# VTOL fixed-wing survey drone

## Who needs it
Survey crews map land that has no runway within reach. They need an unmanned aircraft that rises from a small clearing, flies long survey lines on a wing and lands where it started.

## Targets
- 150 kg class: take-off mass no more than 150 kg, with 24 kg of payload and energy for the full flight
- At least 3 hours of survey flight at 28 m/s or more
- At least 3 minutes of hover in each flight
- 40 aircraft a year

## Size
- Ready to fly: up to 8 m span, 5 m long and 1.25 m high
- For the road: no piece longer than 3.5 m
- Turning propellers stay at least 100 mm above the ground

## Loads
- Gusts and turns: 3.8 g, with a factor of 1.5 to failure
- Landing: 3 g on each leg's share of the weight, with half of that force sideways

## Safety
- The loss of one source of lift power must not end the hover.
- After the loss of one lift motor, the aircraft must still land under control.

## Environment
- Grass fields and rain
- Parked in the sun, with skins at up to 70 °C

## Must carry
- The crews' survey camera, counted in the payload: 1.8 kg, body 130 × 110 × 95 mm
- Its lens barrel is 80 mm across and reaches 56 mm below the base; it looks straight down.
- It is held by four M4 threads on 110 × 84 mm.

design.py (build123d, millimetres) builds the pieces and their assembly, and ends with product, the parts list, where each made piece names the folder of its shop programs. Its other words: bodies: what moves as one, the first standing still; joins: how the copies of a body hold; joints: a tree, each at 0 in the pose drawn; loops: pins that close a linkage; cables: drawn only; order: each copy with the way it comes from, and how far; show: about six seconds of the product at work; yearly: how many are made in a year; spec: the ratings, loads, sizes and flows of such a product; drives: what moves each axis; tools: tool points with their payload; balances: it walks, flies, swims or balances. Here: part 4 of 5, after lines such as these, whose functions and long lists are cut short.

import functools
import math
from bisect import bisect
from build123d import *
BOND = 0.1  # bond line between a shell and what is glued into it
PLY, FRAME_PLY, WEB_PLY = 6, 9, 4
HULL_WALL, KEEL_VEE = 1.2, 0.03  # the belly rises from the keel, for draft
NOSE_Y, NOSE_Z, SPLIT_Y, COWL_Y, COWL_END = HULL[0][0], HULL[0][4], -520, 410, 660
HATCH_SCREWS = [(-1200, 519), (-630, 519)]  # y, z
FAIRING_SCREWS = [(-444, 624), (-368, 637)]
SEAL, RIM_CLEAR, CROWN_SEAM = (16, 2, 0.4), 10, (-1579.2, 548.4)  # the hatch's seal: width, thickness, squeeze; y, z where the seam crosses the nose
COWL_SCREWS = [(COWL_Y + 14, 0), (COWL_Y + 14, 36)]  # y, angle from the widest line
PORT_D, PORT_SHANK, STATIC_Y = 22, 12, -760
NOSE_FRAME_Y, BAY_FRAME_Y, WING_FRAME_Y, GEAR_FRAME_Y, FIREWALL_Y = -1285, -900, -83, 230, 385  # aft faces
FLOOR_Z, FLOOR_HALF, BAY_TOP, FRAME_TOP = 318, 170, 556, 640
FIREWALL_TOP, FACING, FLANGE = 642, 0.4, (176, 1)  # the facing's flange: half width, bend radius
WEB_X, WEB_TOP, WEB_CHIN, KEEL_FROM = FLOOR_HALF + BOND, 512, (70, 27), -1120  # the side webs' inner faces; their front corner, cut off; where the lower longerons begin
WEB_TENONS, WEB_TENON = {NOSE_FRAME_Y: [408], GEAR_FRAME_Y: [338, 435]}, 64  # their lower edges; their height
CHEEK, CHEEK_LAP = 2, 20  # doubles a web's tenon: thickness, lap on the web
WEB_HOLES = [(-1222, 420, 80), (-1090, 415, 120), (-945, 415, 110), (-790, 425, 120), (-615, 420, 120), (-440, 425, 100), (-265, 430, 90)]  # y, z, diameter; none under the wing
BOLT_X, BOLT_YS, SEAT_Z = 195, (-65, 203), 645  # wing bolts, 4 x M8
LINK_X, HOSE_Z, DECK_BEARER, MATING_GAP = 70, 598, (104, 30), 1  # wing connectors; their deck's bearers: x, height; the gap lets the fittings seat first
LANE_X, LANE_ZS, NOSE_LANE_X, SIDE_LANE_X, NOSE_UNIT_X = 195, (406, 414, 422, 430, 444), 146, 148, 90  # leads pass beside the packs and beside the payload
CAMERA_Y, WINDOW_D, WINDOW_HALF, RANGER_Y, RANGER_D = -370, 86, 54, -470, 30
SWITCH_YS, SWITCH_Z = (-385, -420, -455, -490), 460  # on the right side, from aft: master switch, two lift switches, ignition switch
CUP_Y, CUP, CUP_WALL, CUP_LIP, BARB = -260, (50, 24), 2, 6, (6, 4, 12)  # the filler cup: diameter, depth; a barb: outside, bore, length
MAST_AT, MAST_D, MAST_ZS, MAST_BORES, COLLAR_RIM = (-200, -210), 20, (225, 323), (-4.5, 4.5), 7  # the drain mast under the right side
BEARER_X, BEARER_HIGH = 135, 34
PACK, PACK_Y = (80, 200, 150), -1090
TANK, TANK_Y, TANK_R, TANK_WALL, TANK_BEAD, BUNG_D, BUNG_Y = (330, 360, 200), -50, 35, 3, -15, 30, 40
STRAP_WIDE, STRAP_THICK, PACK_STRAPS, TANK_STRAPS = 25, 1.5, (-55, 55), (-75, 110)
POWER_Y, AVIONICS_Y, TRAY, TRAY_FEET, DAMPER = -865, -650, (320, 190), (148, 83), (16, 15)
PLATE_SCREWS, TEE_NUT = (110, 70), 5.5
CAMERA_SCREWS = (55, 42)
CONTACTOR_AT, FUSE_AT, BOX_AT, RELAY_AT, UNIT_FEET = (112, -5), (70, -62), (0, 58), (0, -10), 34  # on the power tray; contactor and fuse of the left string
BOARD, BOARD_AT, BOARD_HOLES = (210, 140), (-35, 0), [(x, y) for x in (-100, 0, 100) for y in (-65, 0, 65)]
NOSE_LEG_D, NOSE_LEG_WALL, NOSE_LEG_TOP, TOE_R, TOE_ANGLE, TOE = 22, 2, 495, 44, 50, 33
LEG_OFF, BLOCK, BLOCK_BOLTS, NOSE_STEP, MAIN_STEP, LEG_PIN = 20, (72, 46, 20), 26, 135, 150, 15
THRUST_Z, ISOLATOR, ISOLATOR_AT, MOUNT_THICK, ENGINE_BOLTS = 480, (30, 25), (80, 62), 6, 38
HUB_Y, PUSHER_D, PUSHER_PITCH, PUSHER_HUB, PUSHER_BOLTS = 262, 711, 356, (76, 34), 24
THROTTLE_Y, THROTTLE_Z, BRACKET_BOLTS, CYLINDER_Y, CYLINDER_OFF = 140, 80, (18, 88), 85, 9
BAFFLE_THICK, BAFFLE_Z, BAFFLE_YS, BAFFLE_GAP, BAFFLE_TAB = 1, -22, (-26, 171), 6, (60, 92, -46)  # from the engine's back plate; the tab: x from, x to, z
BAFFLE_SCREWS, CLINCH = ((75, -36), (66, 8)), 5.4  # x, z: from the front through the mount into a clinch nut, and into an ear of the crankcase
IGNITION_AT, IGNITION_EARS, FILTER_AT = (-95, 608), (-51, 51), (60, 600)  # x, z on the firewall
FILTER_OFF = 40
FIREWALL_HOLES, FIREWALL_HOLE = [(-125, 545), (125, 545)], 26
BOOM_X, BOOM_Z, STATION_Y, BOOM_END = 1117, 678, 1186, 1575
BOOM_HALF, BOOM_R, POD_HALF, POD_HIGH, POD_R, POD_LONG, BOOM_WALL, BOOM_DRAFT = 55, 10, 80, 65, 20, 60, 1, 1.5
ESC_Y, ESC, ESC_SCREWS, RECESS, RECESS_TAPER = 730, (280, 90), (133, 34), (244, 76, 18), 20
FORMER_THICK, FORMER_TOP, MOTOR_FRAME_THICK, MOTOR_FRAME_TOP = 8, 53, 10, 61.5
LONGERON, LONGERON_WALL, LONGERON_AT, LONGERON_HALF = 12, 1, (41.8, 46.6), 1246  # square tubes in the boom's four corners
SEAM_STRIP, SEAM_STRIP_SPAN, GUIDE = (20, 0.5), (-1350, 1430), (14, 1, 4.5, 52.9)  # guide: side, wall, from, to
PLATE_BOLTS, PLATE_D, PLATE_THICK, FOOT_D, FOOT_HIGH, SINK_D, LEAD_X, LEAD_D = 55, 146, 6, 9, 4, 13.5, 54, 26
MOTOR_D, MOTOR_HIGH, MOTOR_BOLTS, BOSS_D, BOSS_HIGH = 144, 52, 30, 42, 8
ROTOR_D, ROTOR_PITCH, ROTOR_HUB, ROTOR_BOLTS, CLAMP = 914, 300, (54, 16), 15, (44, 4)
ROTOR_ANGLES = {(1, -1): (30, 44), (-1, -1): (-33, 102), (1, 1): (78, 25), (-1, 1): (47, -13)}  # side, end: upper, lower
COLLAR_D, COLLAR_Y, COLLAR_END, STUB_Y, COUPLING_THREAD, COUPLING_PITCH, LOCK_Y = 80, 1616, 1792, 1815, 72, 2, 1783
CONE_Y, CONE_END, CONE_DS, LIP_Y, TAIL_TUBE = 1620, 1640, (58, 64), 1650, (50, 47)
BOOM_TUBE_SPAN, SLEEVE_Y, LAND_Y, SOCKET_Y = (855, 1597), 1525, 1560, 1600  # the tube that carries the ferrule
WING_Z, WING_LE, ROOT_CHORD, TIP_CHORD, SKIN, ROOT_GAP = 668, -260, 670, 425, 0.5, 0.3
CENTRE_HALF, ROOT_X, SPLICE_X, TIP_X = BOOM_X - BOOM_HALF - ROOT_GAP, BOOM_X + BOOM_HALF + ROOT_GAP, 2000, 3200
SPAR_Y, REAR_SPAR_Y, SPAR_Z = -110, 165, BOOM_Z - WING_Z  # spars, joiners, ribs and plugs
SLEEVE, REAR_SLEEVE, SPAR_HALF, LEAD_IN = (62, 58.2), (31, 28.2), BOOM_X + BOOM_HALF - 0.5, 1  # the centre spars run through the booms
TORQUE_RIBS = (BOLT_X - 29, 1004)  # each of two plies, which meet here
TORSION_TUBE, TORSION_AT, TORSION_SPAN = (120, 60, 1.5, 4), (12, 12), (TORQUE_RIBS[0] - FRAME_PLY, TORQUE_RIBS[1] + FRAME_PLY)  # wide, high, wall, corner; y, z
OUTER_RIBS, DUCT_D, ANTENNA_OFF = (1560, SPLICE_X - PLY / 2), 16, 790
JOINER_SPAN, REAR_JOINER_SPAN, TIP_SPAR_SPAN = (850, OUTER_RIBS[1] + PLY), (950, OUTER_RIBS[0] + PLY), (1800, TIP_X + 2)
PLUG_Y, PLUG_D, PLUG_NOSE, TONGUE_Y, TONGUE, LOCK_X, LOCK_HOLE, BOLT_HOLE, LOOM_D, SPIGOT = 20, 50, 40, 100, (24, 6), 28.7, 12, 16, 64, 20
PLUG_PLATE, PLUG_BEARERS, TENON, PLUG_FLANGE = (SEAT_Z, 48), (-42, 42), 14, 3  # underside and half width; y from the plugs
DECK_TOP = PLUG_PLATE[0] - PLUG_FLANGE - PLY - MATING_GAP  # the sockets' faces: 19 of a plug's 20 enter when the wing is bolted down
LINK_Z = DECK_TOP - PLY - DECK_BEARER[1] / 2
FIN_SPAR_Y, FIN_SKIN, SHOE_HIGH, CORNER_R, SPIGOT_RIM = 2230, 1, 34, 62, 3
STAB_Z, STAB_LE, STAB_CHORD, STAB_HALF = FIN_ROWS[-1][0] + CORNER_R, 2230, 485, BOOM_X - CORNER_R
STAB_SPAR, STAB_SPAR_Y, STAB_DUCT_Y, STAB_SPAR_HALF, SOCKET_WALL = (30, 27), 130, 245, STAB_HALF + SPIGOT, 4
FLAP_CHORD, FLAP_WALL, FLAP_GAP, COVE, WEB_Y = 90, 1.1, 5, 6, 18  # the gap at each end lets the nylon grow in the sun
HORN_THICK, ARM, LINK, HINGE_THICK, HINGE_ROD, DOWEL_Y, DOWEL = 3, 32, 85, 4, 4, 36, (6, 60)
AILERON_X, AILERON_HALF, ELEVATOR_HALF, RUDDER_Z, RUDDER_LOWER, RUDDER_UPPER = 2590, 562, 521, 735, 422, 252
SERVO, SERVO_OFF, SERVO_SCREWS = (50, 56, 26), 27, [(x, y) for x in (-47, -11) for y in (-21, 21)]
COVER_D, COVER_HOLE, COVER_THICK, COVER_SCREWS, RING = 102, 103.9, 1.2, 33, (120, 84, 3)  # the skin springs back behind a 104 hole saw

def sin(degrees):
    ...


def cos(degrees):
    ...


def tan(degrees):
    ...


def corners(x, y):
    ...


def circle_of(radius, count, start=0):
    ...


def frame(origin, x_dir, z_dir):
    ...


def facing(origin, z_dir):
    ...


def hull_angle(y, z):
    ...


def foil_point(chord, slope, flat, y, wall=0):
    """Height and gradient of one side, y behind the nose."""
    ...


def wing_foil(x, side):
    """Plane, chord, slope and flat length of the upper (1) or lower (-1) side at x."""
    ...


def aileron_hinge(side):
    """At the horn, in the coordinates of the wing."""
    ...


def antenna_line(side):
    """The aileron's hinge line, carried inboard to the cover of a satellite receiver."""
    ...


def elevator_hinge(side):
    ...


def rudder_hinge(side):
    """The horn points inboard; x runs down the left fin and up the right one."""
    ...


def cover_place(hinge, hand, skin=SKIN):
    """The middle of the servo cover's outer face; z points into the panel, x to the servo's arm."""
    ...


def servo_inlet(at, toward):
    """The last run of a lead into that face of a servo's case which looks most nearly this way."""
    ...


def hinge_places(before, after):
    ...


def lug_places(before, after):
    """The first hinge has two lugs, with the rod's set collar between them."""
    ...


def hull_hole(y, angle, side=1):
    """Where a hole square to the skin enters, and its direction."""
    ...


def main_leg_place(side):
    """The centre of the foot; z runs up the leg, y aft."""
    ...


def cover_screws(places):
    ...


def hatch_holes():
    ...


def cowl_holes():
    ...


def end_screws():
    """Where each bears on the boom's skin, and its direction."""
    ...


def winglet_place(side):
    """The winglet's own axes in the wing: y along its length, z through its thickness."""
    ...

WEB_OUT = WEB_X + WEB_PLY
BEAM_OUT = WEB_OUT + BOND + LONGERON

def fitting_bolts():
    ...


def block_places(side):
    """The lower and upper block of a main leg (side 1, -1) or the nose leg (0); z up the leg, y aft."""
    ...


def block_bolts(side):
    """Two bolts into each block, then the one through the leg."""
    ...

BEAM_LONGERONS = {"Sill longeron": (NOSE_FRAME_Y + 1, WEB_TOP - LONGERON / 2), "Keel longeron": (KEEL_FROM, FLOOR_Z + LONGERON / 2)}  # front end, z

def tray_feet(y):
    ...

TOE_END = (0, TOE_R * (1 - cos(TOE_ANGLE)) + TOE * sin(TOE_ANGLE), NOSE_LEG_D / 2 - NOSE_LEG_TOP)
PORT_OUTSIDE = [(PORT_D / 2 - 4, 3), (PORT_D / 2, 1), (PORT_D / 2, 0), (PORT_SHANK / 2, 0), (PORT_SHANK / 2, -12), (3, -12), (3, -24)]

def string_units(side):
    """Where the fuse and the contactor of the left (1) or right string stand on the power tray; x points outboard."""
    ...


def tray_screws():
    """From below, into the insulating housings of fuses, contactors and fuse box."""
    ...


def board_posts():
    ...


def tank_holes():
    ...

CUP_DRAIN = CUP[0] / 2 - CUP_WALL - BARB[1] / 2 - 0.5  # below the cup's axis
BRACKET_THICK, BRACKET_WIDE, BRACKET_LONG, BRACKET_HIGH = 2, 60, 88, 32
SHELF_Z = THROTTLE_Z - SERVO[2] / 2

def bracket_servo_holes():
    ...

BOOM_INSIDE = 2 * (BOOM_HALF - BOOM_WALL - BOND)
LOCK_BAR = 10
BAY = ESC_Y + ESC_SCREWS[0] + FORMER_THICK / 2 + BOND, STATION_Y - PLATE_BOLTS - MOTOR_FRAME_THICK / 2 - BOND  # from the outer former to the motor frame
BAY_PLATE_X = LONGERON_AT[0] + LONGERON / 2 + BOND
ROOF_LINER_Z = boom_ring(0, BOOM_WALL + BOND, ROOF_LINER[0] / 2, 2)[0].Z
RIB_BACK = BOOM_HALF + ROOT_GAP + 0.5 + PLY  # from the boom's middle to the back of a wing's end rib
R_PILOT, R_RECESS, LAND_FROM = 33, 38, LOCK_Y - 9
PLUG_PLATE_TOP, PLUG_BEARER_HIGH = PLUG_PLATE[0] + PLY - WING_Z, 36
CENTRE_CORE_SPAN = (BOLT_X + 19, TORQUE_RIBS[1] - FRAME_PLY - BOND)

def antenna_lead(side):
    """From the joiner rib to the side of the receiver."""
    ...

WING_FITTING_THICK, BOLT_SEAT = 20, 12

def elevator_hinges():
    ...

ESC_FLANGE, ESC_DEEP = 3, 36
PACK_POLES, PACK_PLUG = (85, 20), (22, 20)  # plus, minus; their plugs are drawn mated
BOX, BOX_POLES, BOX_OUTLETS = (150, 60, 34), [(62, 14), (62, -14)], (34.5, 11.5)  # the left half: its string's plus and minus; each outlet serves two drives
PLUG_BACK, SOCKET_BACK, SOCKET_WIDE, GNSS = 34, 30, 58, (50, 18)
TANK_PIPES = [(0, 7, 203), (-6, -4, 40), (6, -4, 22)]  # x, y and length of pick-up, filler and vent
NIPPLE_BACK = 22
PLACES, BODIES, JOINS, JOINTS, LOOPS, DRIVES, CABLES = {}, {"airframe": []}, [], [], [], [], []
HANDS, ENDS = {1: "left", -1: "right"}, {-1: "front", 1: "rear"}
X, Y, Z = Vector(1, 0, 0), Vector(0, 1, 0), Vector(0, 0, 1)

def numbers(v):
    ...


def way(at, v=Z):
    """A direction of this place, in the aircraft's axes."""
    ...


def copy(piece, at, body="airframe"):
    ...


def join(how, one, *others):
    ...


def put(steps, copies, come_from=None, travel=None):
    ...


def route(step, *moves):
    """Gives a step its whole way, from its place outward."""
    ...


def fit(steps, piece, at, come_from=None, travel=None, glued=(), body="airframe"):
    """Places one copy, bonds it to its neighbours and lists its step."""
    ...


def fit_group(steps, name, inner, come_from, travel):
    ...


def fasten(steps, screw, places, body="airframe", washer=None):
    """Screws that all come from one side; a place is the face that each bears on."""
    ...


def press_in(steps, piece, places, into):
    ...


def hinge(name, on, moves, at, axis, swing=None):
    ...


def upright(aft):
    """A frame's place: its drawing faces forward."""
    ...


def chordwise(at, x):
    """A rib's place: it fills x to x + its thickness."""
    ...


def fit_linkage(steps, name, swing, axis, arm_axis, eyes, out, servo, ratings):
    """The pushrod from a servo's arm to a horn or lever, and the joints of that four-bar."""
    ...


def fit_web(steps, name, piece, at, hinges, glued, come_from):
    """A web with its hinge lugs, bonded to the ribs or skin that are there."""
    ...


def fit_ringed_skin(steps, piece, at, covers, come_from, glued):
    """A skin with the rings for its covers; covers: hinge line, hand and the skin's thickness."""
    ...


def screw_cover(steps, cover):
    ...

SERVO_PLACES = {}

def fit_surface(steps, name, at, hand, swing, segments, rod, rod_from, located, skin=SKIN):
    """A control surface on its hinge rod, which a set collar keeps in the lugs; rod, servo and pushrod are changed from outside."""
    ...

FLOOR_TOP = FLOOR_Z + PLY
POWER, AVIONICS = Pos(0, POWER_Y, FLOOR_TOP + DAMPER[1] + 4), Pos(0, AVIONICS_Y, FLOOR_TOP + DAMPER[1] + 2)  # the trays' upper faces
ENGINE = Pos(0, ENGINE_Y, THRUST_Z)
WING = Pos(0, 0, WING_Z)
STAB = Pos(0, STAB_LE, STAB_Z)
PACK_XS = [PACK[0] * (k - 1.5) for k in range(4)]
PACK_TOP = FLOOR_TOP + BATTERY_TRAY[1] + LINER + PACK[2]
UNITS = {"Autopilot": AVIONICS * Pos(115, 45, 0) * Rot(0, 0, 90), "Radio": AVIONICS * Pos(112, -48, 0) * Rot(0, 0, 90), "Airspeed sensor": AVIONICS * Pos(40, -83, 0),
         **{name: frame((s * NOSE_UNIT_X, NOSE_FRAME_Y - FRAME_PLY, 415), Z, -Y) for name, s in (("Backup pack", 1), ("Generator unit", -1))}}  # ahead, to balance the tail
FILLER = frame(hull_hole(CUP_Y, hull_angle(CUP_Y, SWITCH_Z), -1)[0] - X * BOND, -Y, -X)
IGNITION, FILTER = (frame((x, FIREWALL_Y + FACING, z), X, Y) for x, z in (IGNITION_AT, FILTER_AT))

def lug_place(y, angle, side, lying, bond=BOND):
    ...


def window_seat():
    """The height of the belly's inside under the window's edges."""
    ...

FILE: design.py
def fit_side_beam(steps, side, frames, floors):
    """Web and longerons are bonded flat on the bench, then slid through the frames' notches from aft."""
    web = fit(inner := [], "Side web", chordwise(Pos(), side * (WEB_X + WEB_PLY / 2) - WEB_PLY / 2), glued=[*frames, *floors])
    longerons = [fit(inner, piece, frame((side * (BEAM_OUT - LONGERON / 2), y, z), X, Y), X * side, 20, [web, *frames[2:]]) for piece, (y, z) in BEAM_LONGERONS.items()]
    fit_group(steps, f"{HANDS[side]} side beam", inner, Y, WING_FRAME_Y - NOSE_FRAME_Y + 330)
    return [web, longerons[0]]


def fit_cheeks(steps, aft, webs, glued=()):
    """They slide along both side webs onto the tenons for one frame."""
    y, x = aft - FRAME_PLY - CHEEK_LAP * (aft == GEAR_FRAME_Y), WEB_OUT + BOND + CHEEK / 2
    return [fit(steps, "Tenon cheek", chordwise(Pos(0, y, z), side * x - CHEEK / 2), Y, 20, [web, *glued]) for side, web in zip((1, -1), webs) for z in WEB_TENONS[aft]]


def fit_leg_frame(steps, piece, aft, sides, come_from, glued):
    """The nose frame or the gear frame; the blocks of its legs are bolted on at the bench."""
    plate = fit(inner := [], piece, upright(aft), glued=glued)
    for side in sides:
        if side:
            upper = block_places(side)[1]
            fit(inner, "Gear doubler", frame(upper.position - Y * LEG_OFF, way(upper, X), -Y), Y, 20, [plate])
        put(inner, [copy("Main leg block" if side else "Nose leg block", at) for at in block_places(side)], Y, 30)
        fasten(inner, "Cap screw M6x25", [facing((p.X, aft - FRAME_PLY, p.Z), -Y) for p in block_bolts(side)[:4]], washer="Washer M6")
    fit_group(steps, piece.lower(), inner, come_from, 20)
    return plate


def build_fuselage(steps):
    """Frames, floors and side beams in a jig, the shells round them, then legs and lugs."""
    splice = fit(steps, "Splice frame", upright(SPLIT_Y + FRAME_PLY / 2))
    front = fit(steps, "Front floor", Pos(0, 0, FLOOR_Z), -Y, 20, [splice])
    rear = fit(steps, "Rear floor", Pos(0, 0, FLOOR_Z), Y, 20, [splice])
    nose = [fit(steps, "Bay frame", upright(BAY_FRAME_Y), -Z, 220, [front]), fit_leg_frame(steps, "Nose frame", NOSE_FRAME_Y, [0], -Y, [front]), splice]
    aft = [fit(steps, "Wing frame", upright(WING_FRAME_Y), Y, 330, [rear])]
    bearers = [fit(steps, "Deck bearer", chordwise(Pos(0, 0, DECK_TOP - PLY - DECK_BEARER[1]), s * DECK_BEARER[0] - PLY / 2), Y, 20, aft) for s in (1, -1)]
    beams = [name for s in (1, -1) for name in fit_side_beam(steps, s, [*nose, *aft], [front, rear])]
    fit_cheeks(steps, NOSE_FRAME_Y, beams[::2], [nose[1]])
    cheeks = fit_cheeks(steps, GEAR_FRAME_Y, beams[::2])
    fit(steps, "Leg shelf", Pos(0, NOSE_FRAME_Y, WEB_TOP + BOND), Y, 20, [nose[1], *beams])
    shelf = fit(steps, "Leg shelf", Pos(0, GEAR_FRAME_Y - FRAME_PLY, WEB_TOP + BOND) * Rot(0, 0, 180), Y, 100, beams)
    aft += [fit_leg_frame(steps, "Gear frame", GEAR_FRAME_Y, [1, -1], Y, [rear, *bearers, *beams[::2], *cheeks, shelf]), splice]
    deck = fit(inner := [], "Connector deck", Pos(0, 0, DECK_TOP - PLY), glued=[*bearers, *aft[:2]])
    for s in (1, -1):
        fit(inner, "Wing connector", frame((s * LINK_X, PLUG_Y, DECK_TOP - PLY), X, -Z), -Z, 20, [deck])
    fit_group(steps, "deck", inner, Z, 50)
    for s in (1, -1):
        fit(steps, "Floor bearer", chordwise(Pos(), s * BEARER_X - PLY / 2), -Z, 60, [rear, splice, aft[0]])
    press_in(steps, "Tee nut", [facing((x, y, FLOOR_Z), -Z) for x, y in tray_feet(POWER_Y) + tray_feet(AVIONICS_Y)], front)
    press_in(steps, "Tee nut", [facing((x, CAMERA_Y - 30 + y, FLOOR_Z), -Z) for x, y in corners(*PLATE_SCREWS)], rear)
    for y, turn, face in ((BOLT_YS[0], 0, WING_FRAME_Y - FRAME_PLY), (BOLT_YS[1], 180, GEAR_FRAME_Y)):
        put(steps, [copy("Fuselage fitting", Pos(s * BOLT_X, y, SEAT_Z) * Rot(0, 0, turn)) for s in (1, -1)], Y * cos(turn), 30)
        fasten(steps, "Cap screw M6x25", [facing((x, face, z), -Y * cos(turn)) for x, z in fitting_bolts()], washer="Washer M6")
    halves = {1: [fit(steps, "Nose half left", Pos(), X, 260, nose), fit(steps, "Rear half left", Pos(), X, 260, aft)]}
    firewall = fit(steps, "Firewall", upright(FIREWALL_Y), -X, 240, halves[1][1:])
    shield = fit(steps, "Firewall facing", upright(FIREWALL_Y + FACING), -X, 240, [firewall])
    press_in(steps, "Tee nut", [IGNITION * facing((x, 0, -FACING - FRAME_PLY), -Z) for x in IGNITION_EARS], firewall)
    fit(steps, "Ignition module", IGNITION, Y, 30)
    fasten(steps, "Button screw M4x12", [IGNITION * Pos(x, 0, 2) for x in IGNITION_EARS])
    fit(steps, "Fuel filter", FILTER, Y, 30, [shield])
    fit(steps, "Mount seal", Pos(), Y, 30, [shield])
    fit(steps, "Firewall seal", Pos(), -X, 240, [firewall, shield])
    for x, z in FIREWALL_HOLES:
        join("press", firewall, fit(steps, "Grommet", facing((x, FIREWALL_Y + FACING, z), Y), Y, 20))
    halves[-1] = [fit(steps, "Nose half right", Pos(), -X, 260, [*nose, halves[1][0]]), fit(steps, "Rear half right", Pos(), -X, 260, [*aft, firewall, halves[1][1]])]
    fit(steps, "Nose port", facing((0, NOSE_Y - BOND, NOSE_Z), -Y), -Y, 30, [halves[1][0], halves[-1][0]])
    fit(steps, "Belly window", Pos(0, CAMERA_Y, window_seat()), Z, 500, [halves[1][1], halves[-1][1]])
    for side in (1, -1):
        fit(steps, f"Hatch seal {HANDS[side]}", Pos(), -X * side, 10, halves[side][:1])
        lugs = [(piece, lug_place(y, hull_angle(y, z), side, Z), halves[side][0]) for piece, (y, z) in zip(("Front lug", "Rear lug"), HATCH_SCREWS)]
        lugs += [("Fairing lug", lug_place(y, hull_angle(y, z), side, Z, bond), halves[side][1]) for (y, z), bond in zip(FAIRING_SCREWS, (0, BOND / 2))]  # the front lug's crown leaves its own bond line
        for piece, at, half in lugs + [(piece, lug_place(*p, side, Y), halves[side][1]) for piece, p in zip(("Side lug", "Cowl lug"), COWL_SCREWS)]:
            inner = []
            lug = fit(inner, piece, at, glued=[half])
            press_in(inner, "Insert M4x8", [at * Pos(0, 0, -0.1)], lug)
            fit_group(steps, lug.lower(), inner, (Y / 2 - way(at)).normalized(), 15)
    for side in (0, 1, -1):
        at = main_leg_place(side) if side else Pos(0, NOSE_FRAME_Y + LEG_OFF, NOSE_LEG_TOP)
        leg = fit(steps, "Main leg" if side else "Nose leg", at, -way(at), 290 if side else 280)
        pin = block_bolts(side)[4]
        fasten(steps, "Cap screw M6x55", [facing((pin.X, (GEAR_FRAME_Y if side else NOSE_FRAME_Y) - FRAME_PLY, pin.Z), -Y)], washer="Washer M6")
        for step in steps[-2:] if side else ():  # down past the connector deck and in under the shelf
            route(step, -Y * 150, X * side * 45, Z * 250)
        toe = at if side else at * Pos(TOE_END) * Rot(TOE_ANGLE, 0, 0)
        join("press", leg, fit(steps, "Main foot" if side else "Nose foot", toe, -way(toe), 25))
    for y in SWITCH_YS:
        p, inward = hull_hole(y, hull_angle(y, SWITCH_Z), -1)
        fit(steps, "Safety switch", facing(p + inward * (HULL_WALL + 0.05), -inward), inward, 30)
        route(steps[-1], inward * 30, Z * 90, inward * 50, Z * 300)
        fit(steps, "Switch nut", facing(p - inward * 0.02, -inward), -inward, 20)
    for side in (1, -1):
        p, inward = hull_hole(STATIC_Y, hull_angle(STATIC_Y, SWITCH_Z), side)
        fit(steps, "Static port", facing(p - inward * 0.02, -inward), -inward, 30)
        fit(steps, "Nipple nut", facing(p + inward * (HULL_WALL + 0.05), inward), inward, 25)
    fit(inner := [], "Filler cup", FILLER, glued=halves[-1][1:])
    fit(inner, "Fuel coupling", FILLER * Pos(0, 0, CUP_WALL - CUP[1]), -X, 50)
    fit(inner, "Nipple nut", FILLER * facing((0, 0, -CUP[1]), -Z), X, 25)
    fit_group(steps, "filler", inner, -X, 50)
    fit(steps, "Drain mast", Pos(), -Z, 60, halves[-1][1:])
    return front, rear, nose[1]

def equip_fuselage(steps, front, rear, nose_frame):
    """Tank, batteries and the two trays go in and out through the hatch. The lift packs are charged in place, and changed one string at a time."""
    tank_at, inner = Pos(0, TANK_Y, FLOOR_TOP + TANK[2] / 2), []
    tank = fit(inner, "Fuel tank", tank_at)
    join("press", tank, fit(inner, "Tank bung", tank_at * Pos(tank_holes()[0][0]), Z, 200))
    steps += [{"group": "tank", "steps": inner}, {"put": ["@tank"], "path": [[0, -660, 0], [0, 0, 450]]}]
    for y in TANK_STRAPS:
        join("tie", strap := copy("Tank strap", Pos(0, TANK_Y + y, 0)), tank, rear)
        steps.append({"put": [strap], "in_place": "tied"})
    for piece in ("Backup pack", "Generator unit"):
        fit(steps, piece, UNITS[piece], Z, 300, [nose_frame])

    tray = fit(steps, "Battery tray", Pos(0, PACK_Y, FLOOR_TOP), Z, 300, [front])
    fit(steps, "Tray liner", Pos(0, PACK_Y, FLOOR_TOP), Z, 300, [tray])
    packs = [fit(steps, "Lift pack", Pos(x, PACK_Y, PACK_TOP - PACK[2]), Z, 300) for x in PACK_XS]
    for y in PACK_STRAPS:
        join("tie", strap := copy("Pack strap", Pos(0, PACK_Y + y, 0)), packs[0], packs[-1], front)
        steps.append({"put": [strap], "in_place": "tied"})

    put(steps, [copy("Damper", Pos(x, y, FLOOR_TOP)) for x, y in tray_feet(POWER_Y) + tray_feet(AVIONICS_Y)], Z, 20)
    inner = []
    tray = fit(inner, "Power tray", POWER * Pos(0, 0, -4))
    put(inner, [*(copy(piece, POWER * at) for s in (1, -1) for piece, at in zip(("String fuse", "Contactor"), string_units(s))), copy("Fuse box", POWER * Pos(*BOX_AT))], Z, 20)
    fasten(inner, "Button screw M4x10", [POWER * facing((x, y, -4), -Z) for x, y in tray_screws()])
    fit(inner, "Precharge relay", POWER * Pos(*RELAY_AT), Z, 20, [tray])
    fit_group(steps, "power tray", inner, Z, 300)
    fasten(steps, "Button screw M4x10", [POWER * Pos(x, y, 0) for x, y in corners(*TRAY_FEET)])

    inner = []
    tray = fit(inner, "Avionics tray", AVIONICS * Pos(0, 0, -2))
    posts = [copy("Standoff", AVIONICS * Pos(x, y, -2)) for x, y in board_posts()]
    join("press", tray, *posts)
    put(inner, posts, -Z, 15)
    fit(inner, "Power board", AVIONICS * Pos(*BOARD_AT, 6), Z, 20)
    fasten(inner, "Button screw M3x6", [AVIONICS * Pos(x, y, 7.6) for x, y in board_posts()])
    for piece in ("Autopilot", "Radio", "Airspeed sensor"):
        fit(inner, piece, UNITS[piece], Z, 20, [tray])
    fit_group(steps, "avionics tray", inner, Z, 300)
    fasten(steps, "Button screw M4x8", [AVIONICS * Pos(x, y, 0) for x, y in corners(*TRAY_FEET)])


def screw_shell(steps, holes):
    for p, inward, *_ in holes:
        fasten(steps, "Button screw M4x10", [facing(p - inward * 0.05, -inward)])


def fit_payload(steps):
    """It goes in from above, ahead of the wing, and the fairing closes its bay."""
    plate, inner = Pos(0, CAMERA_Y, FLOOR_TOP), []
    carrier = fit(inner, "Payload plate", plate)
    fit(inner, "Camera", plate * Pos(0, 0, 3), Z, 70)
    fasten(inner, "Button screw M4x8", [plate * facing((x, y, 0), -Z) for x, y in corners(*CAMERA_SCREWS)])
    fit(inner, "Height sensor", plate * Pos(0, RANGER_Y - CAMERA_Y, 3), Z, 60, [carrier])
    fit_group(steps, "payload", inner, Z, 480)
    fasten(steps, "Button screw M4x8", [plate * Pos(x, y - 30, 3) for x, y in corners(*PLATE_SCREWS)])
    fit(steps, "Wing fairing", Pos(), Z, 130)
    screw_shell(steps, cover_screws(FAIRING_SCREWS))


def fit_engine(steps):
    """Engine, isolators and throttle servo are put together on their mount, which is then bolted to the firewall."""
    inner, back = [], -MOUNT_THICK - ISOLATOR[1]
    fit(inner, "Engine mount", ENGINE * upright(0))
    put(inner, [copy("Isolator", ENGINE * facing((x, back, z), Y)) for x, z in corners(*ISOLATOR_AT)], -Y, 20)
    fasten(inner, "Cap screw M6x14", [ENGINE * facing((x, 0, z), Y) for x, z in corners(*ISOLATOR_AT)])
    fit(inner, "Throttle bracket", ENGINE * Pos(0, 0, SHELF_Z), Y, 20)
    fasten(inner, "Button screw M4x8", [ENGINE * facing((s * BRACKET_BOLTS[0], BRACKET_THICK, BRACKET_BOLTS[1]), Y) for s in (-1, 1)])
    servo = SERVO_PLACES["throttle"] = ENGINE * Pos(SERVO_OFF, THROTTLE_Y - LINK, THROTTLE_Z)
    put(inner, unit := [copy("Servo case", servo), copy("Servo output", servo * Rot(180, 0, 0), "throttle arm")], Z, 40)
    fasten(inner, "Button screw M3x6", [ENGINE * facing((x, y, SHELF_Z - BRACKET_THICK), -Z) for x, y in bracket_servo_holes()])
    lever, shaft = ENGINE * Pos(SERVO_OFF, THROTTLE_Y, THROTTLE_Z), ENGINE * frame((0, 0, 0), X, Y)
    put(inner, engine := [copy("Engine", ENGINE), copy("Crankshaft", shaft, "pusher"), copy("Throttle lever", lever, "throttle")], Y, 120)
    fasten(inner, "Cap screw M8x20", [ENGINE * facing((x, -MOUNT_THICK, z), -Y) for x, z in corners(ENGINE_BOLTS, ENGINE_BOLTS)])
    fit_linkage(inner, "throttle", 40, (lever.position, X), servo.position, [at.position + Z * ARM for at in (servo, lever)], X, unit, {"rated": 5, "peak": 8, "speed": 300})
    for s, hand in HANDS.items():
        tab, ear = (ENGINE * Pos(s * x, 0, z) for x, z in BAFFLE_SCREWS)
        baffle = fit(parts := [], f"Baffle {hand}", ENGINE)
        press_in(parts, "Clinch nut", [tab * facing((0, BAFFLE_THICK, 0), Y)], baffle)
        fit(parts, f"Baffle seal {hand}", Pos(), (Z - Y).normalized(), 20, [baffle])
        fit_group(inner, f"{hand} baffle", parts, X * s, 180)
        fasten(inner, "Button screw M4x10", [tab * facing((0, -MOUNT_THICK, 0), -Y)])
        fasten(inner, "Button screw M4x8", [ear * facing((0, BAFFLE_YS[1] + BAFFLE_THICK, 0), Y)])
    fit_group(steps, "engine", inner, Y, 60)
    fasten(steps, "Cap screw M6x20", [facing((x, FIREWALL_Y - FRAME_PLY, THRUST_Z + z), -Y) for x, z in corners(*ISOLATOR_AT)], washer="Washer M6")
    fit(steps, "Pusher", shaft * Pos(0, 0, HUB_Y + PUSHER_HUB[1]) * Rot(180, 0, 0), Y, 40, body="pusher")  # its cambered faces look forward
    fit(steps, "Pusher plate", shaft * Pos(0, 0, HUB_Y + PUSHER_HUB[1]), Y, 20, body="pusher")
    fasten(steps, "Cap screw M6x50", [shaft * Pos(x, y, HUB_Y + PUSHER_HUB[1] + 5) for x, y in circle_of(PUSHER_BOLTS, 6)], "pusher")
    cowl = fit(inner := [], "Cowl", Pos())
    for s, hand in HANDS.items():
        fit(inner, f"Scoop {hand}", Pos(), X * s, 30, [cowl])
    steps += [{"group": "cowl", "steps": inner}, {"put": ["@cowl"], "path": [[0, 14, 0], [0, 0, 260]]}]
    screw_shell(steps, cowl_holes()[:2 * len(COWL_SCREWS)])
    hinge("pusher", "airframe", "pusher", shaft.position, -Y)
    DRIVES.append({"joint": "pusher", "by": engine[:2], "rated": 20, "peak": 21, "speed": 7500 * 6})


def fit_wing_end(steps, rib, back, toward):
    """The lock tongue and the plug go through an end rib from behind, toward the boom."""
    fit(steps, "Lock tongue", frame((back, TONGUE_Y, BOOM_Z - TONGUE[1] / 2), toward, Z), -toward, 60, [rib])
    fit(steps, "Boom plug", frame((back, PLUG_Y, BOOM_Z), Z.cross(toward), toward), -toward, 40, [rib])


def fit_torque_rib(steps, side, x, spars):
    plies = []
    for off in (-FRAME_PLY / 2, FRAME_PLY / 2):
        plies.append(fit(steps, "Torque rib", chordwise(WING, side * (x + off) - FRAME_PLY / 2), X * side, SPAR_HALF - x + 30, spars + plies))
    return plies


def fit_plug_seat(steps, diaphragm):
    inner = []
    plate = fit(inner, "Plug plate", Pos(0, 0, PLUG_PLATE[0]))
    bearers = [fit(inner, "Plug bearer", Pos(0, 0, WING_Z + PLUG_PLATE_TOP) * upright(PLUG_Y + y + PLY / 2), Z, 20, [plate, diaphragm]) for y in PLUG_BEARERS]
    for s in (1, -1):
        fit(inner, "Boom plug", frame((s * LINK_X, PLUG_Y, PLUG_PLATE[0] - PLUG_FLANGE), X, -Z), -Z, 40, [plate])
    fit_group(steps, "plug seat", inner, -X, 20)
    return bearers


def fit_centre_wing(steps):
    inner, bearers = [], []
    spars = [copy(piece, facing((-SPAR_HALF, y, BOOM_Z), X)) for piece, y in (("Centre spar", SPAR_Y), ("Centre rear spar", REAR_SPAR_Y))]
    put(inner, spars)
    ribs = [fit(inner, "Middle core", WING, X, SPAR_HALF + TORSION_SPAN[0] + 20, spars[1:])]
    for s in (1, -1):
        plies, box, (x0, x1) = fit_torque_rib(inner, s, TORQUE_RIBS[0], spars), [], sorted(s * x for x in TORSION_SPAN)
        tube = fit(box, "Torsion tube", chordwise(WING, x0), glued=plies)
        ends = [fit(box, "Diaphragm", chordwise(WING, x), out, 20, [tube]) for x, out in ((x0, -X), (x1 - FRAME_PLY, X))][::s]
        join("glue", ends[0], *bearers)
        fit_group(inner, f"{HANDS[s]} torsion tube", box, X * s, 40)
        bearers = bearers or fit_plug_seat(inner, ends[0])
        for piece, y, glued in (("Main wing fitting", SPAR_Y, spars[:1]), ("Rear wing fitting", REAR_SPAR_Y, [spars[1], tube])):
            fit(inner, piece, chordwise(Pos(0, y, BOOM_Z), s * BOLT_X - WING_FITTING_THICK / 2), X * s, SPAR_HALF - BOLT_X + 30, glued)
        core = fit(inner, "Centre core", WING * Pos(-sum(CENTRE_CORE_SPAN) * (s < 0), 0, 0), X * s, SPAR_HALF - BOLT_X, [*spars, tube])
        ribs += [*plies, core, *fit_torque_rib(inner, s, TORQUE_RIBS[1], [*spars, tube])]
        ribs.append(fit(end := [], "Centre end rib", chordwise(WING, s * (BOOM_X - RIB_BACK + PLY / 2) - PLY / 2), glued=spars))
        fit_wing_end(end, ribs[-1], s * (BOOM_X - RIB_BACK), X * s)
        fit_group(inner, f"{HANDS[s]} end rib", end, X * s, 170)
    lower = fit(inner, "Centre skin lower", WING, -Z, 70, ribs)
    upper = fit(inner, "Centre skin upper", WING, Z, 80, [*ribs, lower])
    fit_group(steps, "centre wing", inner, Z, 150)
    fasten(steps, "Cap screw M8x55", [Pos(s * BOLT_X, y, WING_Z + BOLT_SEAT) for s in (1, -1) for y in BOLT_YS], washer="Lock washer M8")
    for y in BOLT_YS:
        high, gradient = foil_point(*wing_foil(0, 1)[1:], y - WING_LE)
        press_in(steps, "Bolt hole plug", [WING * facing((s * BOLT_X, y, high + 0.05), (0, -gradient, 1)) for s in (1, -1)], upper)


def motor_place(side, end, up):
    """The upper face of a motor plate; z points away from the boom."""
    return Pos(side * BOOM_X, end * STATION_Y, BOOM_Z) * Rot(0, 90 - 90 * up, 0) * Pos(0, 0, MOTOR_FRAME_TOP + FOOT_HIGH + PLATE_THICK)


def fit_lift_motor(steps, side, end, up):
    name = f"{HANDS[side]} {ENDS[end]} {'upper' if up > 0 else 'lower'} rotor"
    at, inner = motor_place(side, end, up), []
    turn = Rot(0, 0, ROTOR_ANGLES[side, end][up < 0] * up)
    fit(inner, "Motor plate", at * Pos(0, 0, -PLATE_THICK))
    stator, bell = copy("Motor stator", at), copy("Motor bell", at * turn, name)
    put(inner, [copy("Motor base", at), stator, *(copy("Motor bearing", at * Pos(0, 0, z)) for z in (6, 30)), bell], way(at), 30)
    fasten(inner, "Countersunk screw M6x14", [at * facing((x, y, -PLATE_THICK), -Z) for x, y in circle_of(MOTOR_BOLTS, 4, 45)])
    fit_group(steps, name + " motor", inner, way(at), 30)
    fasten(steps, "Cap screw M5x25", [at * Pos(x, y, 0) for x, y in corners(PLATE_BOLTS, PLATE_BOLTS)], washer="Lock washer M5")
    hub = at * turn * Pos(0, 0, MOTOR_HIGH + BOSS_HIGH)
    spin = side * end * up  # neighbours turn against each other, round the four stations and within each
    fit(steps, "Rotor CCW" if spin > 0 else "Rotor CW", hub if up > 0 else hub * Pos(0, 0, ROTOR_HUB[1]) * Rot(180, 0, 0), way(at), 20, body=name)
    fit(steps, "Rotor clamp", hub * Pos(0, 0, ROTOR_HUB[1]), way(at), 10, body=name)
    fasten(steps, "Button screw M5x30", [hub * Pos(x, y, ROTOR_HUB[1] + CLAMP[1]) for x, y in circle_of(ROTOR_BOLTS, 4, 45)], name)
    hinge(name, "airframe", name, at.position, Z * spin)
    DRIVES.append({"joint": name, "by": [stator, bell], "rated": 12, "peak": 17, "speed": 4700 * 6})


def fit_boom_skeleton(steps, name, at):
    """Longerons, formers, motor frames, side plates and the tube with the ferrule: they carry rotors and tail."""
    inner, axis, half = [], at * frame((0, 0, 0), X, Y), BOOM_INSIDE / 2
    ys = [end * ESC_Y + y + FORMER_THICK / 2 for end in (-1, 1) for y in (-ESC_SCREWS[0], ESC_SCREWS[0])]
    put(inner, formers := [copy("Boom former", at * upright(y)) for y in ys])
    for former, y in zip(formers, ys):
        join("glue", former, *(strips := [copy("Edge grommet", at * upright(y) * Rot(0, 0, turn)) for turn in (0, 180)]))
        put(inner, strips, Y, 20)
    longerons = [fit(inner, "Longeron", at * frame((x, -LONGERON_HALF, z), X, Y), Z * math.copysign(1, z), 30, formers) for x, z in corners(*LONGERON_AT)]
    frames = [fit(inner, "Motor frame", at * upright(end * (STATION_Y + y) + MOTOR_FRAME_THICK / 2), Y * end, PLATE_BOLTS - y + 30, longerons)
              for end in (-1, 1) for y in (-PLATE_BOLTS, PLATE_BOLTS)]
    tube = fit(inner, "Boom tube", axis * Pos(0, 0, BOOM_TUBE_SPAN[0]), Y, 400, [formers[-1], *frames[2:]])
    ferrule = fit(inner, "Boom ferrule", axis, Y, 80, [tube])
    fit(inner, "Tail socket", axis, Y, 50, [ferrule])
    for s, longeron in ((-1, longerons[1]), (1, longerons[3])):
        fit(inner, "Screw guide", at * Pos(s * LOCK_X, TONGUE_Y, GUIDE[2]), Z, 60, [longeron])
    roofs, liners = [], {1: [], -1: []}
    for k, (end, word) in enumerate(ENDS.items()):
        for s in (1, -1):
            place = chordwise(at * Pos(0, end * sum(BAY) / 2, 0), s * (BAY_PLATE_X + WEB_PLY / 2) - WEB_PLY / 2)
            plate = fit(inner, "Bay plate", place, X * s, 40, [*longerons[1 + s:3 + s], formers[3 * k], frames[2 * k]])
            liners[s].append(fit(inner, f"Side liner {word}", at * Rot(0, 90 - 90 * s, 0), X * s, 40, [plate]))
            roofs.append(fit(inner, f"Roof liner {word}", at * Rot(0, 90 - 90 * s, 0), Z * s, 40, [formers[3 * k], frames[2 * k]]))
            roofs.append(fit(inner, "Controller liner", at * Rot(0, 90 - 90 * s, 0) * Pos(0, end * ESC_Y, ROOF_LINER_Z), Z * s, 40, formers[2 * k:2 * k + 2]))
            place = at * Pos(s * (POD_HALF - BOOM_WALL - BOND), end * STATION_Y, 0) * Rot(0, 90 * s, 0)
            liners[s].append(fit(inner, "Pod liner", place, X * s, 40, frames[2 * k:2 * k + 2]))
    roofs += [fit(inner, "Middle liner", at * Rot(0, 90 - 90 * s, 0) * Pos(0, 0, ROOF_LINER_Z), Z * s, 40, formers[1:3]) for s in (1, -1)]
    plates, through = [], []
    for s in (1, -1):
        side = []
        plates.append(fit(side, "Boom side plate", chordwise(at * Rot(0, 90 - 90 * s, 0), half - PLY), glued=[*longerons[1 + s:3 + s], *formers[1:3], *through]))
        fit(side, "Boom socket", at * frame((s * (half - PLY), PLUG_Y, 0), Y, -X * s), -X * s, 20, plates[-1:])
        if s > 0:
            through = [fit(side, piece, at * facing((-half, y, 0), X), -X, 20, plates) for piece, y in (("Main sleeve", SPAR_Y), ("Rear sleeve", REAR_SPAR_Y))]
            through.append(fit(side, "Lock bar", at * Pos(0, TONGUE_Y, -TONGUE[1] / 2 - LOCK_BAR), -X, 20, plates))
        fit_group(inner, f"{name} {HANDS[s]} plate", side, X * s, 120)
    fit_group(steps, name, inner, -X, 170)
    return [*formers, *frames, *roofs, ferrule], {s: [plates[s < 0], *longerons[1 + s:3 + s], *liners[s]] for s in (1, -1)}


def fit_boom(steps, side):
    """The harness is laid in the skeleton before the shell is closed; controllers and motors are plugged on to it from outside."""
    at, inner = Pos(side * BOOM_X, 0, BOOM_Z), []
    first = fit(inner, "Boom half", at)
    strips = [fit(inner, "Seam strip", at * Rot(0, turn, 0), -X, 30, [first]) for turn in (0, 180)]
    across, sides = fit_boom_skeleton(inner, f"{HANDS[side]} skeleton", at)
    join("glue", first, *across, *sides[1])
    second = fit(inner, "Boom half", at * Rot(0, 180, 0), -X, 100, [first, *strips, *across, *sides[-1]])
    for p, inward in end_screws():
        fasten(inner, "Button screw M4x8", [at * facing(p, -inward)])
    for end in (-1, 1):
        for s in (1, -1):
            face = at * frame((s * BOOM_HALF, end * ESC_Y, 0), Y, X * s)
            fit(inner, "Speed controller", face, X * s, 50)
            fasten(inner, "Button screw M4x12", [face * Pos(x, y, ESC_FLANGE) for x, y in corners(*ESC_SCREWS)])
        for up in (1, -1):
            fit_lift_motor(inner, side, end, up)
    fit_group(steps, f"{HANDS[side]} boom", inner, X * side, 2 * BOOM_HALF + 30)
    return {1: first, -1: second}


def fit_lock_screw(steps, side, s, halves):
    """Locks the boom to the tongue on its left (s = 1) or right side."""
    at = Pos(side * BOOM_X + s * LOCK_X, TONGUE_Y, BOOM_Z)
    fasten(steps, "Cap screw M6x20", [at * Pos(0, 0, TONGUE[1] / 2)], washer="Lock washer M6")
    press_in(steps, "Lock hole plug", [at * Pos(0, 0, BOOM_HALF - (LOCK_X - LOCK_HOLE / 2) * tan(BOOM_DRAFT))], halves[s])


def fit_outer_wing(steps, side):
    inner, out, hand = [], X * side, HANDS[side]
    rib_at = lambda x: chordwise(WING, side * (x + PLY / 2) - PLY / 2)
    tube_at = lambda span, y: facing((side * span[0], y, BOOM_Z), out)
    root = fit(inner, "Root rib", rib_at(BOOM_X + RIB_BACK - PLY))
    fit_wing_end(inner, root, side * (BOOM_X + RIB_BACK), -out)
    joiner = fit(inner, "Joiner", tube_at(JOINER_SPAN, SPAR_Y), -out, 860, [root])
    rear = fit(inner, "Rear joiner", tube_at(REAR_JOINER_SPAN, REAR_SPAR_Y), -out, 430, [root])
    inboard = [root, fit(inner, f"Root core {hand}", WING, out, 810, [joiner, rear]), fit(inner, "Joiner rib", rib_at(OUTER_RIBS[0]), out, 480, [joiner, rear]),
               fit(inner, f"Antenna core {hand}", WING, out, 460, [joiner]), fit(inner, "Splice rib", rib_at(OUTER_RIBS[1]), out, 30, [joiner])]
    spar = fit(inner, "Tip spar", tube_at(TIP_SPAR_SPAN, SPAR_Y), out, 230, [joiner])
    outboard = [inboard[-1], fit(inner, f"Tip core {hand}", WING, out, 1220, [spar])]
    at, antenna = WING * aileron_hinge(side), WING * antenna_line(side)
    below = [fit_ringed_skin(inner, f"{piece} skin lower {hand}", WING, [(line, side)], -Z, glued) for piece, line, glued in (("Root", antenna, inboard), ("Tip", at, outboard))]
    web = fit_web(inner, f"{hand} aileron web", "Aileron web", at, lug_places(AILERON_HALF, AILERON_HALF), below[1:], Z)
    fit(inner, f"Root skin upper {hand}", WING, Z, 80, [*inboard, below[0]])
    above = fit(inner, f"Tip skin upper {hand}", WING, Z, 80, [*outboard, web, below[1]])
    fit(inner, f"Winglet {hand}", WING * winglet_place(side), out, 30, [below[1], above, spar])
    fit_surface(inner, f"{hand} aileron", at, side, 20, [("Aileron segment", AILERON_HALF)] * 2, "Aileron rod", side, hinge_places(AILERON_HALF, AILERON_HALF)[0])
    cover, parts = cover_place(antenna, side), []  # the compasses lie 660 from the nearest lift lead; the two receivers give the heading by themselves
    fit(parts, "GNSS antenna", cover * Pos(0, 0, COVER_THICK), way(cover), 20, [fit(parts, "Antenna cover", cover)])
    fit_group(inner, f"{hand} antenna", parts, -way(cover), 30)
    screw_cover(inner, cover)
    fit_group(steps, f"{hand} wing", inner, out, ROOT_X - JOINER_SPAN[0] + 20)


def coupling_place(side):
    """z runs aft along the boom, x points outboard."""
    return frame((side * BOOM_X, 0, BOOM_Z), X * side, Y)


FIN_CORES = {f"Fin core {height} {end}": (upper, rear) for upper, height in enumerate(("lower", "upper")) for rear, end in enumerate(("front", "rear"))}


def build_fin(side, stabiliser):
    steps, hand, at, axis = [], HANDS[side], Pos(side * BOOM_X, 0, 0), coupling_place(side)
    tube = fit(steps, "Tail tube", axis * Pos(0, 0, CONE_Y + 2))
    ring = fit(steps, "Stub ring", axis, -Y, 230, [tube])
    fit(steps, "Tail collar", axis, -Y, 210)
    fit(steps, "Tail cone", axis, -Y, 80, [tube])
    fit(steps, "Tail plug", frame(axis.position, X, Y), -Y, 40, [tube])
    spar = fit(steps, "Fin spar", at * upright(FIN_SPAR_Y), Y, 20, [tube])
    cores = [fit(steps, piece, at, Y if rear else -Y, 20, [spar]) for piece, (_, rear) in FIN_CORES.items()]
    line = at * rudder_hinge(side)
    inside = fit_ringed_skin(steps, f"Fin skin inner {hand}", at, [(line, side, FIN_SKIN)], -X * side, [ring, spar, *cores])
    web = fit_web(steps, f"{hand} rudder web", "Rudder web", line * Rot(0, 90 - 90 * side, 0), lug_places(RUDDER_UPPER, RUDDER_LOWER), [inside, *cores[1::2]], X * side)
    outside = fit(steps, f"Fin skin outer {hand}", at, X * side, 60, [ring, spar, web, inside, *cores])
    fit(steps, "Fin shoe", at, -Z, 30, [inside, outside])
    fit(steps, f"Tail corner {hand}", at, Z, 30, [inside, outside, *stabiliser])
    segments = [("Rudder upper", RUDDER_UPPER), ("Rudder lower", RUDDER_LOWER)][::side]
    fit_surface(steps, f"{hand} rudder", line, side, 25, segments, "Rudder rod", -side, side * hinge_places(RUDDER_UPPER, RUDDER_LOWER)[0], FIN_SKIN)
    return steps


def fit_tail(steps):
    """The stabiliser's spar and skins are bonded to both corners in a jig; the tail is seated in both booms, and its collars are then run forward and tightened."""
    inner = []
    spar = fit(inner, "Stabiliser spar", STAB * facing((-STAB_SPAR_HALF, STAB_SPAR_Y, 0), X))
    ribs = [fit(inner, "Stabiliser rib", chordwise(STAB, -PLY / 2), X, STAB_SPAR_HALF + 20, [spar])]
    ribs += [fit(inner, f"Stabiliser core {hand}", STAB, X * s, STAB_SPAR_HALF + 20, [spar]) for s, hand in HANDS.items()]
    line = STAB * Pos(0, STAB_CHORD - FLAP_CHORD, 0)
    web = fit_web(inner, "elevator web", "Elevator web", line, elevator_hinges(), ribs, Y)
    lower = fit_ringed_skin(inner, "Stabiliser skin lower", STAB, [(STAB * elevator_hinge(s), s) for s in (1, -1)], -Z, [*ribs, web])
    upper = fit(inner, "Stabiliser skin upper", STAB, Z, 50, [*ribs, web, lower])
    for s in (1, -1):
        fit_group(inner, f"{HANDS[s]} fin", build_fin(s, [spar, web, lower, upper]), X * s, 60)
    for s in (1, -1):
        fit_surface(inner, f"{HANDS[s]} elevator", STAB * elevator_hinge(s), s, 25, [("Elevator segment", ELEVATOR_HALF)] * 2, "Elevator rod", s, hinge_places(ELEVATOR_HALF, ELEVATOR_HALF)[0])
    fit_group(steps, "tail", inner, Y, 50)
    for s in (1, -1):
        fasten(steps, "Button screw M6x8", [coupling_place(s) * facing((R_PILOT + 8, 0, LOCK_Y), X)])


def fit_hatch(steps):
    """Its tongue is hooked under the nose, then its rear end is lowered on to the seal."""
    inner, (y, z) = [], CROWN_SEAM
    hatch = fit(inner, "Hatch", Pos())
    fit(inner, "Hatch arch", upright(BAY_FRAME_Y), -Z, 280, [hatch])
    tongue = lug_place(y, 90, 1, -Y)
    fit(inner, "Hatch tongue", tongue, -way(tongue), 15, [hatch])
    steps += [{"group": "hatch", "steps": inner}, {"put": ["@hatch"], "turn": {"at": [0, y, z], "axis": [1, 0, 0], "angle": 12}, "path": [[0, 16, 18], [0, 0, 200]]}]
    screw_shell(steps, hatch_holes())


ORDER = []
equip_fuselage(ORDER, *build_fuselage(ORDER))
fit_engine(ORDER)
fit_centre_wing(ORDER)
fit_payload(ORDER)
for wing_side in (1, -1):
    boom_halves = fit_boom(ORDER, wing_side)
    fit_lock_screw(ORDER, wing_side, -wing_side, boom_halves)
    fit_outer_wing(ORDER, wing_side)
    fit_lock_screw(ORDER, wing_side, wing_side, boom_halves)
fit_tail(ORDER)
fit_hatch(ORDER)


# ---------------------------------------------------------------- cables and hoses

RED, BLACK, GREY, HEATPROOF, HOSE = "red rubber", "black rubber", "grey rubber", "black silicone", "#d9c45a rubber"
MAIN_D, FEED_D, PHASES_D, LOOM, WIRE = 11, 6, 12, 6, 4  # 35 mm2; 16 mm2 of copper-clad aluminium, thin wall; 3 x 10 mm2 in a sleeve; 6 to 8 cores; 2 to 6 cores
PAIRS_D, FIRE_SLEEVE = 15, "#b5472a silicone"  # two twisted pairs of feeds in a sleeve; a fuel hose in its fire sleeve
BOARD_PLUGS = {"generator": (-85, 54), "backup": (-37, 54), "left wing": (-62, 52), "right wing": (-62, 11), "throttle": (-16, 62), "camera": (16, 62), "radio": (30, 62),
               "ignition switch": (57, 61), "ignition": (70, 62), "height sensor": (85, 62), "autopilot B": (98, 30), "autopilot A": (80, -62), "airspeed sensor": (55, -62),
               "right switch": (-88, -62), "right contactor": (-77, -62), "left switch": (-44, -62), "left contactor": (-33, -62), "precharge": (16, -62), "starter": (34, -62)}


def cable(d, finish, *points):
    """A cable along straight runs; each corner is rounded as widely as its two runs allow."""
    points = [Vector(p) for p in points]
    runs = [b - a for a, b in zip(points, points[1:])]
    turns = [0, *(tan(a.get_angle(b) / 2) for a, b in zip(runs, runs[1:])), 0]
    radii = [run.length * 0.96 / (turns[k] + turns[k + 1] or 1) for k, run in enumerate(runs)]
    through = [(points[0], runs[0])]
    for k, (before, after) in enumerate(zip(runs, runs[1:])):
        back = min(radii[k], radii[k + 1], 12 * d) * turns[k + 1]
        through += [(points[k + 1] - before.normalized() * back, before), (points[k + 1] + after.normalized() * back, after)]
    CABLES.append({"d": d, "finish": finish, "through": [["airframe", numbers(p), numbers(heading.normalized())] for p, heading in (*through, (points[-1], runs[-1]))]})


def spot(at, x=0, y=0, z=0):
    return (at * Pos(x, y, z)).position


def level(p, z):
    return Vector(p.X, p.Y, z)


def arch(d, finish, a, b, z, *between):
    """From one upright terminal to another, across at height z."""
    cable(d, finish, a, level(a, z), *between, level(b, z), b)


def plug(name):
    return spot(AVIONICS * Pos(*BOARD_AT, 7.6), *BOARD_PLUGS[name])


FUSE_BOX = POWER * Pos(*BOX_AT, BOX[2])


def wire_lift_power():
    """Each string of two packs has its own fuse and contactor, and they meet only in the fuse box; the precharge relay bridges the left contactor."""
    pilot, relay = UNITS["Autopilot"], POWER * Pos(*RELAY_AT, 16)
    for side, hand in HANDS.items():
        (plus, inner_plus), (minus, inner_minus) = ([Vector(side * x, PACK_Y + y, PACK_TOP + PACK_PLUG[1]) for x in PACK_XS[:1:-1]] for y in PACK_POLES)
        fuse, contactor = (POWER * at * Pos(0, 0, z) for at, z in zip(string_units(side), (36, 68)))
        box_plus, box_minus = (spot(FUSE_BOX, side * x, y, 10) for x, y in BOX_POLES)
        arch(MAIN_D, RED, plus, spot(fuse, 36), 542)
        arch(MAIN_D, RED, spot(fuse, -36), spot(contactor, -14), 460)
        arch(MAIN_D, RED, spot(contactor, 14), box_plus, 465)
        arch(MAIN_D, BLACK, minus, inner_plus, 542)
        arch(MAIN_D, BLACK, inner_minus, box_minus, 584)
        coil = spot(contactor, 0, 18 * side, -10)
        arch(WIRE, GREY, plug(f"{hand} contactor"), coil, 436 if side < 0 else 442, *[(coil.X, POWER_Y + 110, 442)] * (side > 0))
        arch(3, GREY, spot(fuse, 0, 0, -10), spot(pilot, -40, 4 * side, 30), 486 + 4 * side, (side * 84, POWER_Y + 70, 486 + 4 * side))  # its current sensor
    arch(WIRE, RED, spot(POWER * string_units(1)[0], -18, 0, 26), spot(relay, 24), 400)
    for finish, x, to in ((RED, 8, 46), (BLACK, -8, -46)):  # to the box's plus bar, and the return of the relay's voltage sensor
        arch(WIRE, finish, spot(relay, x), spot(FUSE_BOX, to, -24), 400)
    arch(WIRE, GREY, plug("precharge"), spot(relay, -24), 428, (-49, POWER_Y + 95, 428), (-49, POWER_Y + 40, 428))


BUNG = Vector(0, TANK_Y + BUNG_Y, FLOOR_TOP + TANK[2])
OVER_TANK = BUNG.Z + 17

def from_nose(side, lane, to_y):
    """From the side of a unit on the nose frame, past the packs and through the bay frame."""
    z, y, half = LANE_ZS[lane], NOSE_FRAME_Y - 28, 24 if side > 0 else 30
    return [Vector(side * x, v, z) for x, v in ((NOSE_UNIT_X + half, y), (NOSE_LANE_X, y), (NOSE_LANE_X, NOSE_FRAME_Y + 15), (LANE_X, PACK_Y - 90), (LANE_X, to_y))]


WEB_WAY = WEB_HOLES[4][0]  # the hole in the right web through which leads come in


def to_switch(k):
    """Along lane k outside the web, through the splice frame and up to switch k."""
    y = SWITCH_YS[k]
    at, inward = hull_hole(y, hull_angle(y, SWITCH_Z), -1)
    return [Vector(-LANE_X, y, LANE_ZS[k]), Vector(-LANE_X, y, SWITCH_Z), at + inward * (HULL_WALL + 12)]


def wire_avionics():
    pilot, radio, sensor, backup, generator = (UNITS[name] for name in ("Autopilot", "Radio", "Airspeed sensor", "Backup pack", "Generator unit"))
    arch(WIRE, GREY, plug("autopilot A"), spot(pilot, -40, 16, 30), 395)
    arch(WIRE, GREY, plug("autopilot B"), spot(pilot, -15, 16, 30), 395)
    arch(WIRE, GREY, plug("radio"), spot(radio, 20, 20, 20), 410)
    arch(3, GREY, spot(radio, 36, 0, 20), spot(pilot, -40, -16, 30), 390)
    arch(WIRE, GREY, plug("airspeed sensor"), spot(sensor, -9, -2, 12), 380)
    arch(WIRE, GREY, plug("camera"), Vector(-40, CAMERA_Y - 40, FLOOR_TOP + 98), 445)
    arch(3, GREY, spot(pilot, 20, 16, 30), Vector(40, CAMERA_Y - 40, FLOOR_TOP + 98), 445)
    arch(WIRE, GREY, plug("height sensor"), Vector(0, RANGER_Y, FLOOR_TOP + 31), 385)
    arch(3, GREY, spot(pilot, 36, -16, 30), BUNG + Vector(16, 4, 5), 548, (SIDE_LANE_X, SPLIT_Y, 548), (SIDE_LANE_X, WING_LE, 548), (50, -110, 548))
    for d, finish, side, lane, end in ((WIRE, GREY, -1, 1, plug("starter")), *((WIRE, finish, side, lane, plug(name) + X * off) for name, side in (("generator", -1), ("backup", 1))
                                                                               for finish, lane, off in ((RED, 2, -3.6), (BLACK, 3, 3.6)))):
        cable(d, finish, *from_nose(side, lane, POWER_Y + 36 + 8 * lane), level(end, LANE_ZS[lane]), end)
    for finish, x in ((RED, 35), (BLACK, 45)):
        cable(FEED_D, finish, spot(backup, x, 0, 46), spot(backup, x, 0, 80), spot(generator, x, 0, 80), spot(generator, x, 0, 34))
    round_front = [Vector(-NOSE_LANE_X, NOSE_FRAME_Y - 80, LANE_ZS[0]), *(level(spot(backup, 0, 0, out), LANE_ZS[0]) for out in (71, 46))]
    cable(WIRE, GREY, *to_switch(0)[::-1], *from_nose(-1, 0, AVIONICS_Y)[-2:1:-1], *round_front)
    for k, name in enumerate(("left switch", "right switch", "ignition switch"), 1):
        start, z = plug(name), LANE_ZS[k]
        low = [(x, WEB_WAY - 14, z - 30) for x in (-60, -SIDE_LANE_X) if x < start.X - 30]  # between the wings' looms
        cable(WIRE, GREY, start, level(start, z - 30), *low, (-LANE_X, WEB_WAY + 20, z), *to_switch(k))
    nipple, total = Vector(0, NOSE_Y - BOND - PORT_OUTSIDE[-1][1], NOSE_Z), spot(sensor, 0, 5, 12)
    cable(6, HOSE, nipple, nipple + Y * 80, (0, NOSE_FRAME_Y, 640), level(total, 640), total)
    for side in (1, -1):  # the two static ports are joined at the sensor, and a third hose goes on to the barometer
        at, inward = hull_hole(STATIC_Y, hull_angle(STATIC_Y, SWITCH_Z), side)
        static = spot(sensor, 7 * side, -7, 12)
        cable(6, HOSE, at + inward * NIPPLE_BACK, (static.X, STATIC_Y, SWITCH_Z), level(static, 400), static)
    arch(6, HOSE, spot(sensor, 9, 6, 12), spot(pilot, -25, 0, 30), 425)


def through_firewall(side, off=0, angle=0, beyond=40):
    x, z = FIREWALL_HOLES[side > 0]
    return [Vector(x + off * cos(angle), y, z + off * sin(angle)) for y in (FIREWALL_Y - 50, FIREWALL_Y + beyond)]


def wire_engine():
    """Leads go through the firewall's right bush, fuel through the left one."""
    def aft(lead, off, *rest):
        return *lead, (off - SIDE_LANE_X, SPLIT_Y - 30, OVER_TANK), (off - SIDE_LANE_X, 290, OVER_TANK), *rest

    def rising(name):
        return plug(name), level(plug(name), OVER_TANK)

    def module(x, down, y):
        return [start := spot(IGNITION, x, down, 26), Vector(start.X, y, start.Z)]

    cable(7, HEATPROOF, *aft([*from_nose(-1, 4, WEB_WAY - 55), (6 - SIDE_LANE_X, WEB_WAY + 10, LANE_ZS[4])], 6, *through_firewall(-1, 6.5, 90), spot(ENGINE, -85, 150, 85), spot(ENGINE, -34, 150, 34)))
    cable(WIRE, HEATPROOF, *aft(rising("throttle"), 15, *through_firewall(-1, 6.5, -30), *servo_inlet(SERVO_PLACES["throttle"], -X)))
    cable(WIRE, HEATPROOF, *aft(rising("ignition"), -3, *through_firewall(-1, 6.5, 210, 55), *module(-36, -15, 440)[::-1]))
    cable(WIRE, HEATPROOF, *module(10, 15, 446), spot(ENGINE, -60, 30, 60), spot(ENGINE, -34, 30, 34))
    for side, lead in ((-1, module(-25, 15, 432)), (1, [*module(25, -17, 444), (120, 444, 625), (158, 444, 560)])):
        end = spot(ENGINE, side * 158, CYLINDER_Y - 10 + CYLINDER_OFF * side, 0)
        cable(5, HEATPROOF, *lead, *[(end.X, 432, 560)] * (side < 0), (end.X, Vector(lead[-1]).Y, end.Z), end)


def pipe_fuel():
    """The tank is filled through a coupling in the cup; the cup drains and the tank breathes through the mast; the carburettor's pump draws through the filter."""
    feed, filler, vent = (BUNG + Vector(x, y, 13) for x, y, _ in TANK_PIPES)
    inlet, outlet = (spot(FILTER, x, 0, FILTER_OFF) for x in (28, -28))
    bush = through_firewall(1, beyond=FACING + FILTER_OFF)
    cable(6, FIRE_SLEEVE, feed, level(feed, 570), (100, 250, 570), *bush, level(bush[1], inlet.Z), inlet)
    turn = Vector(-55, outlet.Y, outlet.Z)
    cable(6, FIRE_SLEEVE, outlet, turn, (turn.X, spot(ENGINE, y=THROTTLE_Y).Y, turn.Z), spot(ENGINE, turn.X, THROTTLE_Y, 64), spot(ENGINE, -18, THROTTLE_Y, 64))
    coupling, drain = spot(FILLER, 0, 0, CUP_WALL - CUP[1] - NIPPLE_BACK), spot(FILLER, 0, -CUP_DRAIN, -CUP[1] - BARB[2])
    front, rear = (Vector(MAST_AT[0], MAST_AT[1] + y, MAST_ZS[1] + BARB[2]) for y in MAST_BORES)
    forward = lambda start, x, y: (start, level(start, HOSE_Z), (start.X, -150, HOSE_Z), (x, y, 560))
    cable(6, HOSE, *forward(filler, -26, CUP_Y), (-26, CUP_Y, coupling.Z), coupling)
    cable(6, HOSE, *forward(vent, 14, rear.Y), level(rear, 560), rear)
    turn = drain + X * 20
    cable(6, HOSE, drain, turn, level(turn, 395), level(front, 360), front)


def wire_wing(side):
    """From the fuselage through the centre wing to a boom, and on to the aileron and the receiver."""
    hand, outlets = HANDS[side], [spot(FUSE_BOX, side * x, 0, 14) for x in BOX_OUTLETS]
    for d, finish, start, high, off, u, v in ((PAIRS_D, BLACK, outlets[0], 567, 15, -9, -5), (PAIRS_D, BLACK, outlets[1], 584, -1, 9, -5), (LOOM, GREY, plug(f"{hand} wing"), 598, -14, 0, 4)):
        x, lane = side * (LINK_X + off), side * SIDE_LANE_X
        cable(d, finish, start, level(start, high), (lane, max(start.Y + 70, -700), high), (lane, WING_LE - 35 + off, high), (x, -160, LINK_Z), (x, PLUG_Y - SOCKET_WIDE / 2, LINK_Z))
        run = ((LINK_X + math.sqrt(PLUG_D ** 2 / 4 - u ** 2), -10), (LINK_X + 45, -10), (TORSION_SPAN[0] - 12, 0), (BOOM_X - RIB_BACK - PLUG_BACK, 0))
        cable(d, finish, *((side * s, PLUG_Y + u, BOOM_Z + v + rise) for s, rise in run))
    start = side * (BOOM_X + RIB_BACK + PLUG_BACK)
    cable(WIRE, GREY, *((x, PLUG_Y - 3, BOOM_Z) for x in (start, side * OUTER_RIBS[1])), *servo_inlet(SERVO_PLACES[f"{hand} aileron"], -X * side))
    cable(WIRE, GREY, (start, PLUG_Y + 3, BOOM_Z), *(p + Z * WING_Z for p in antenna_lead(side)))
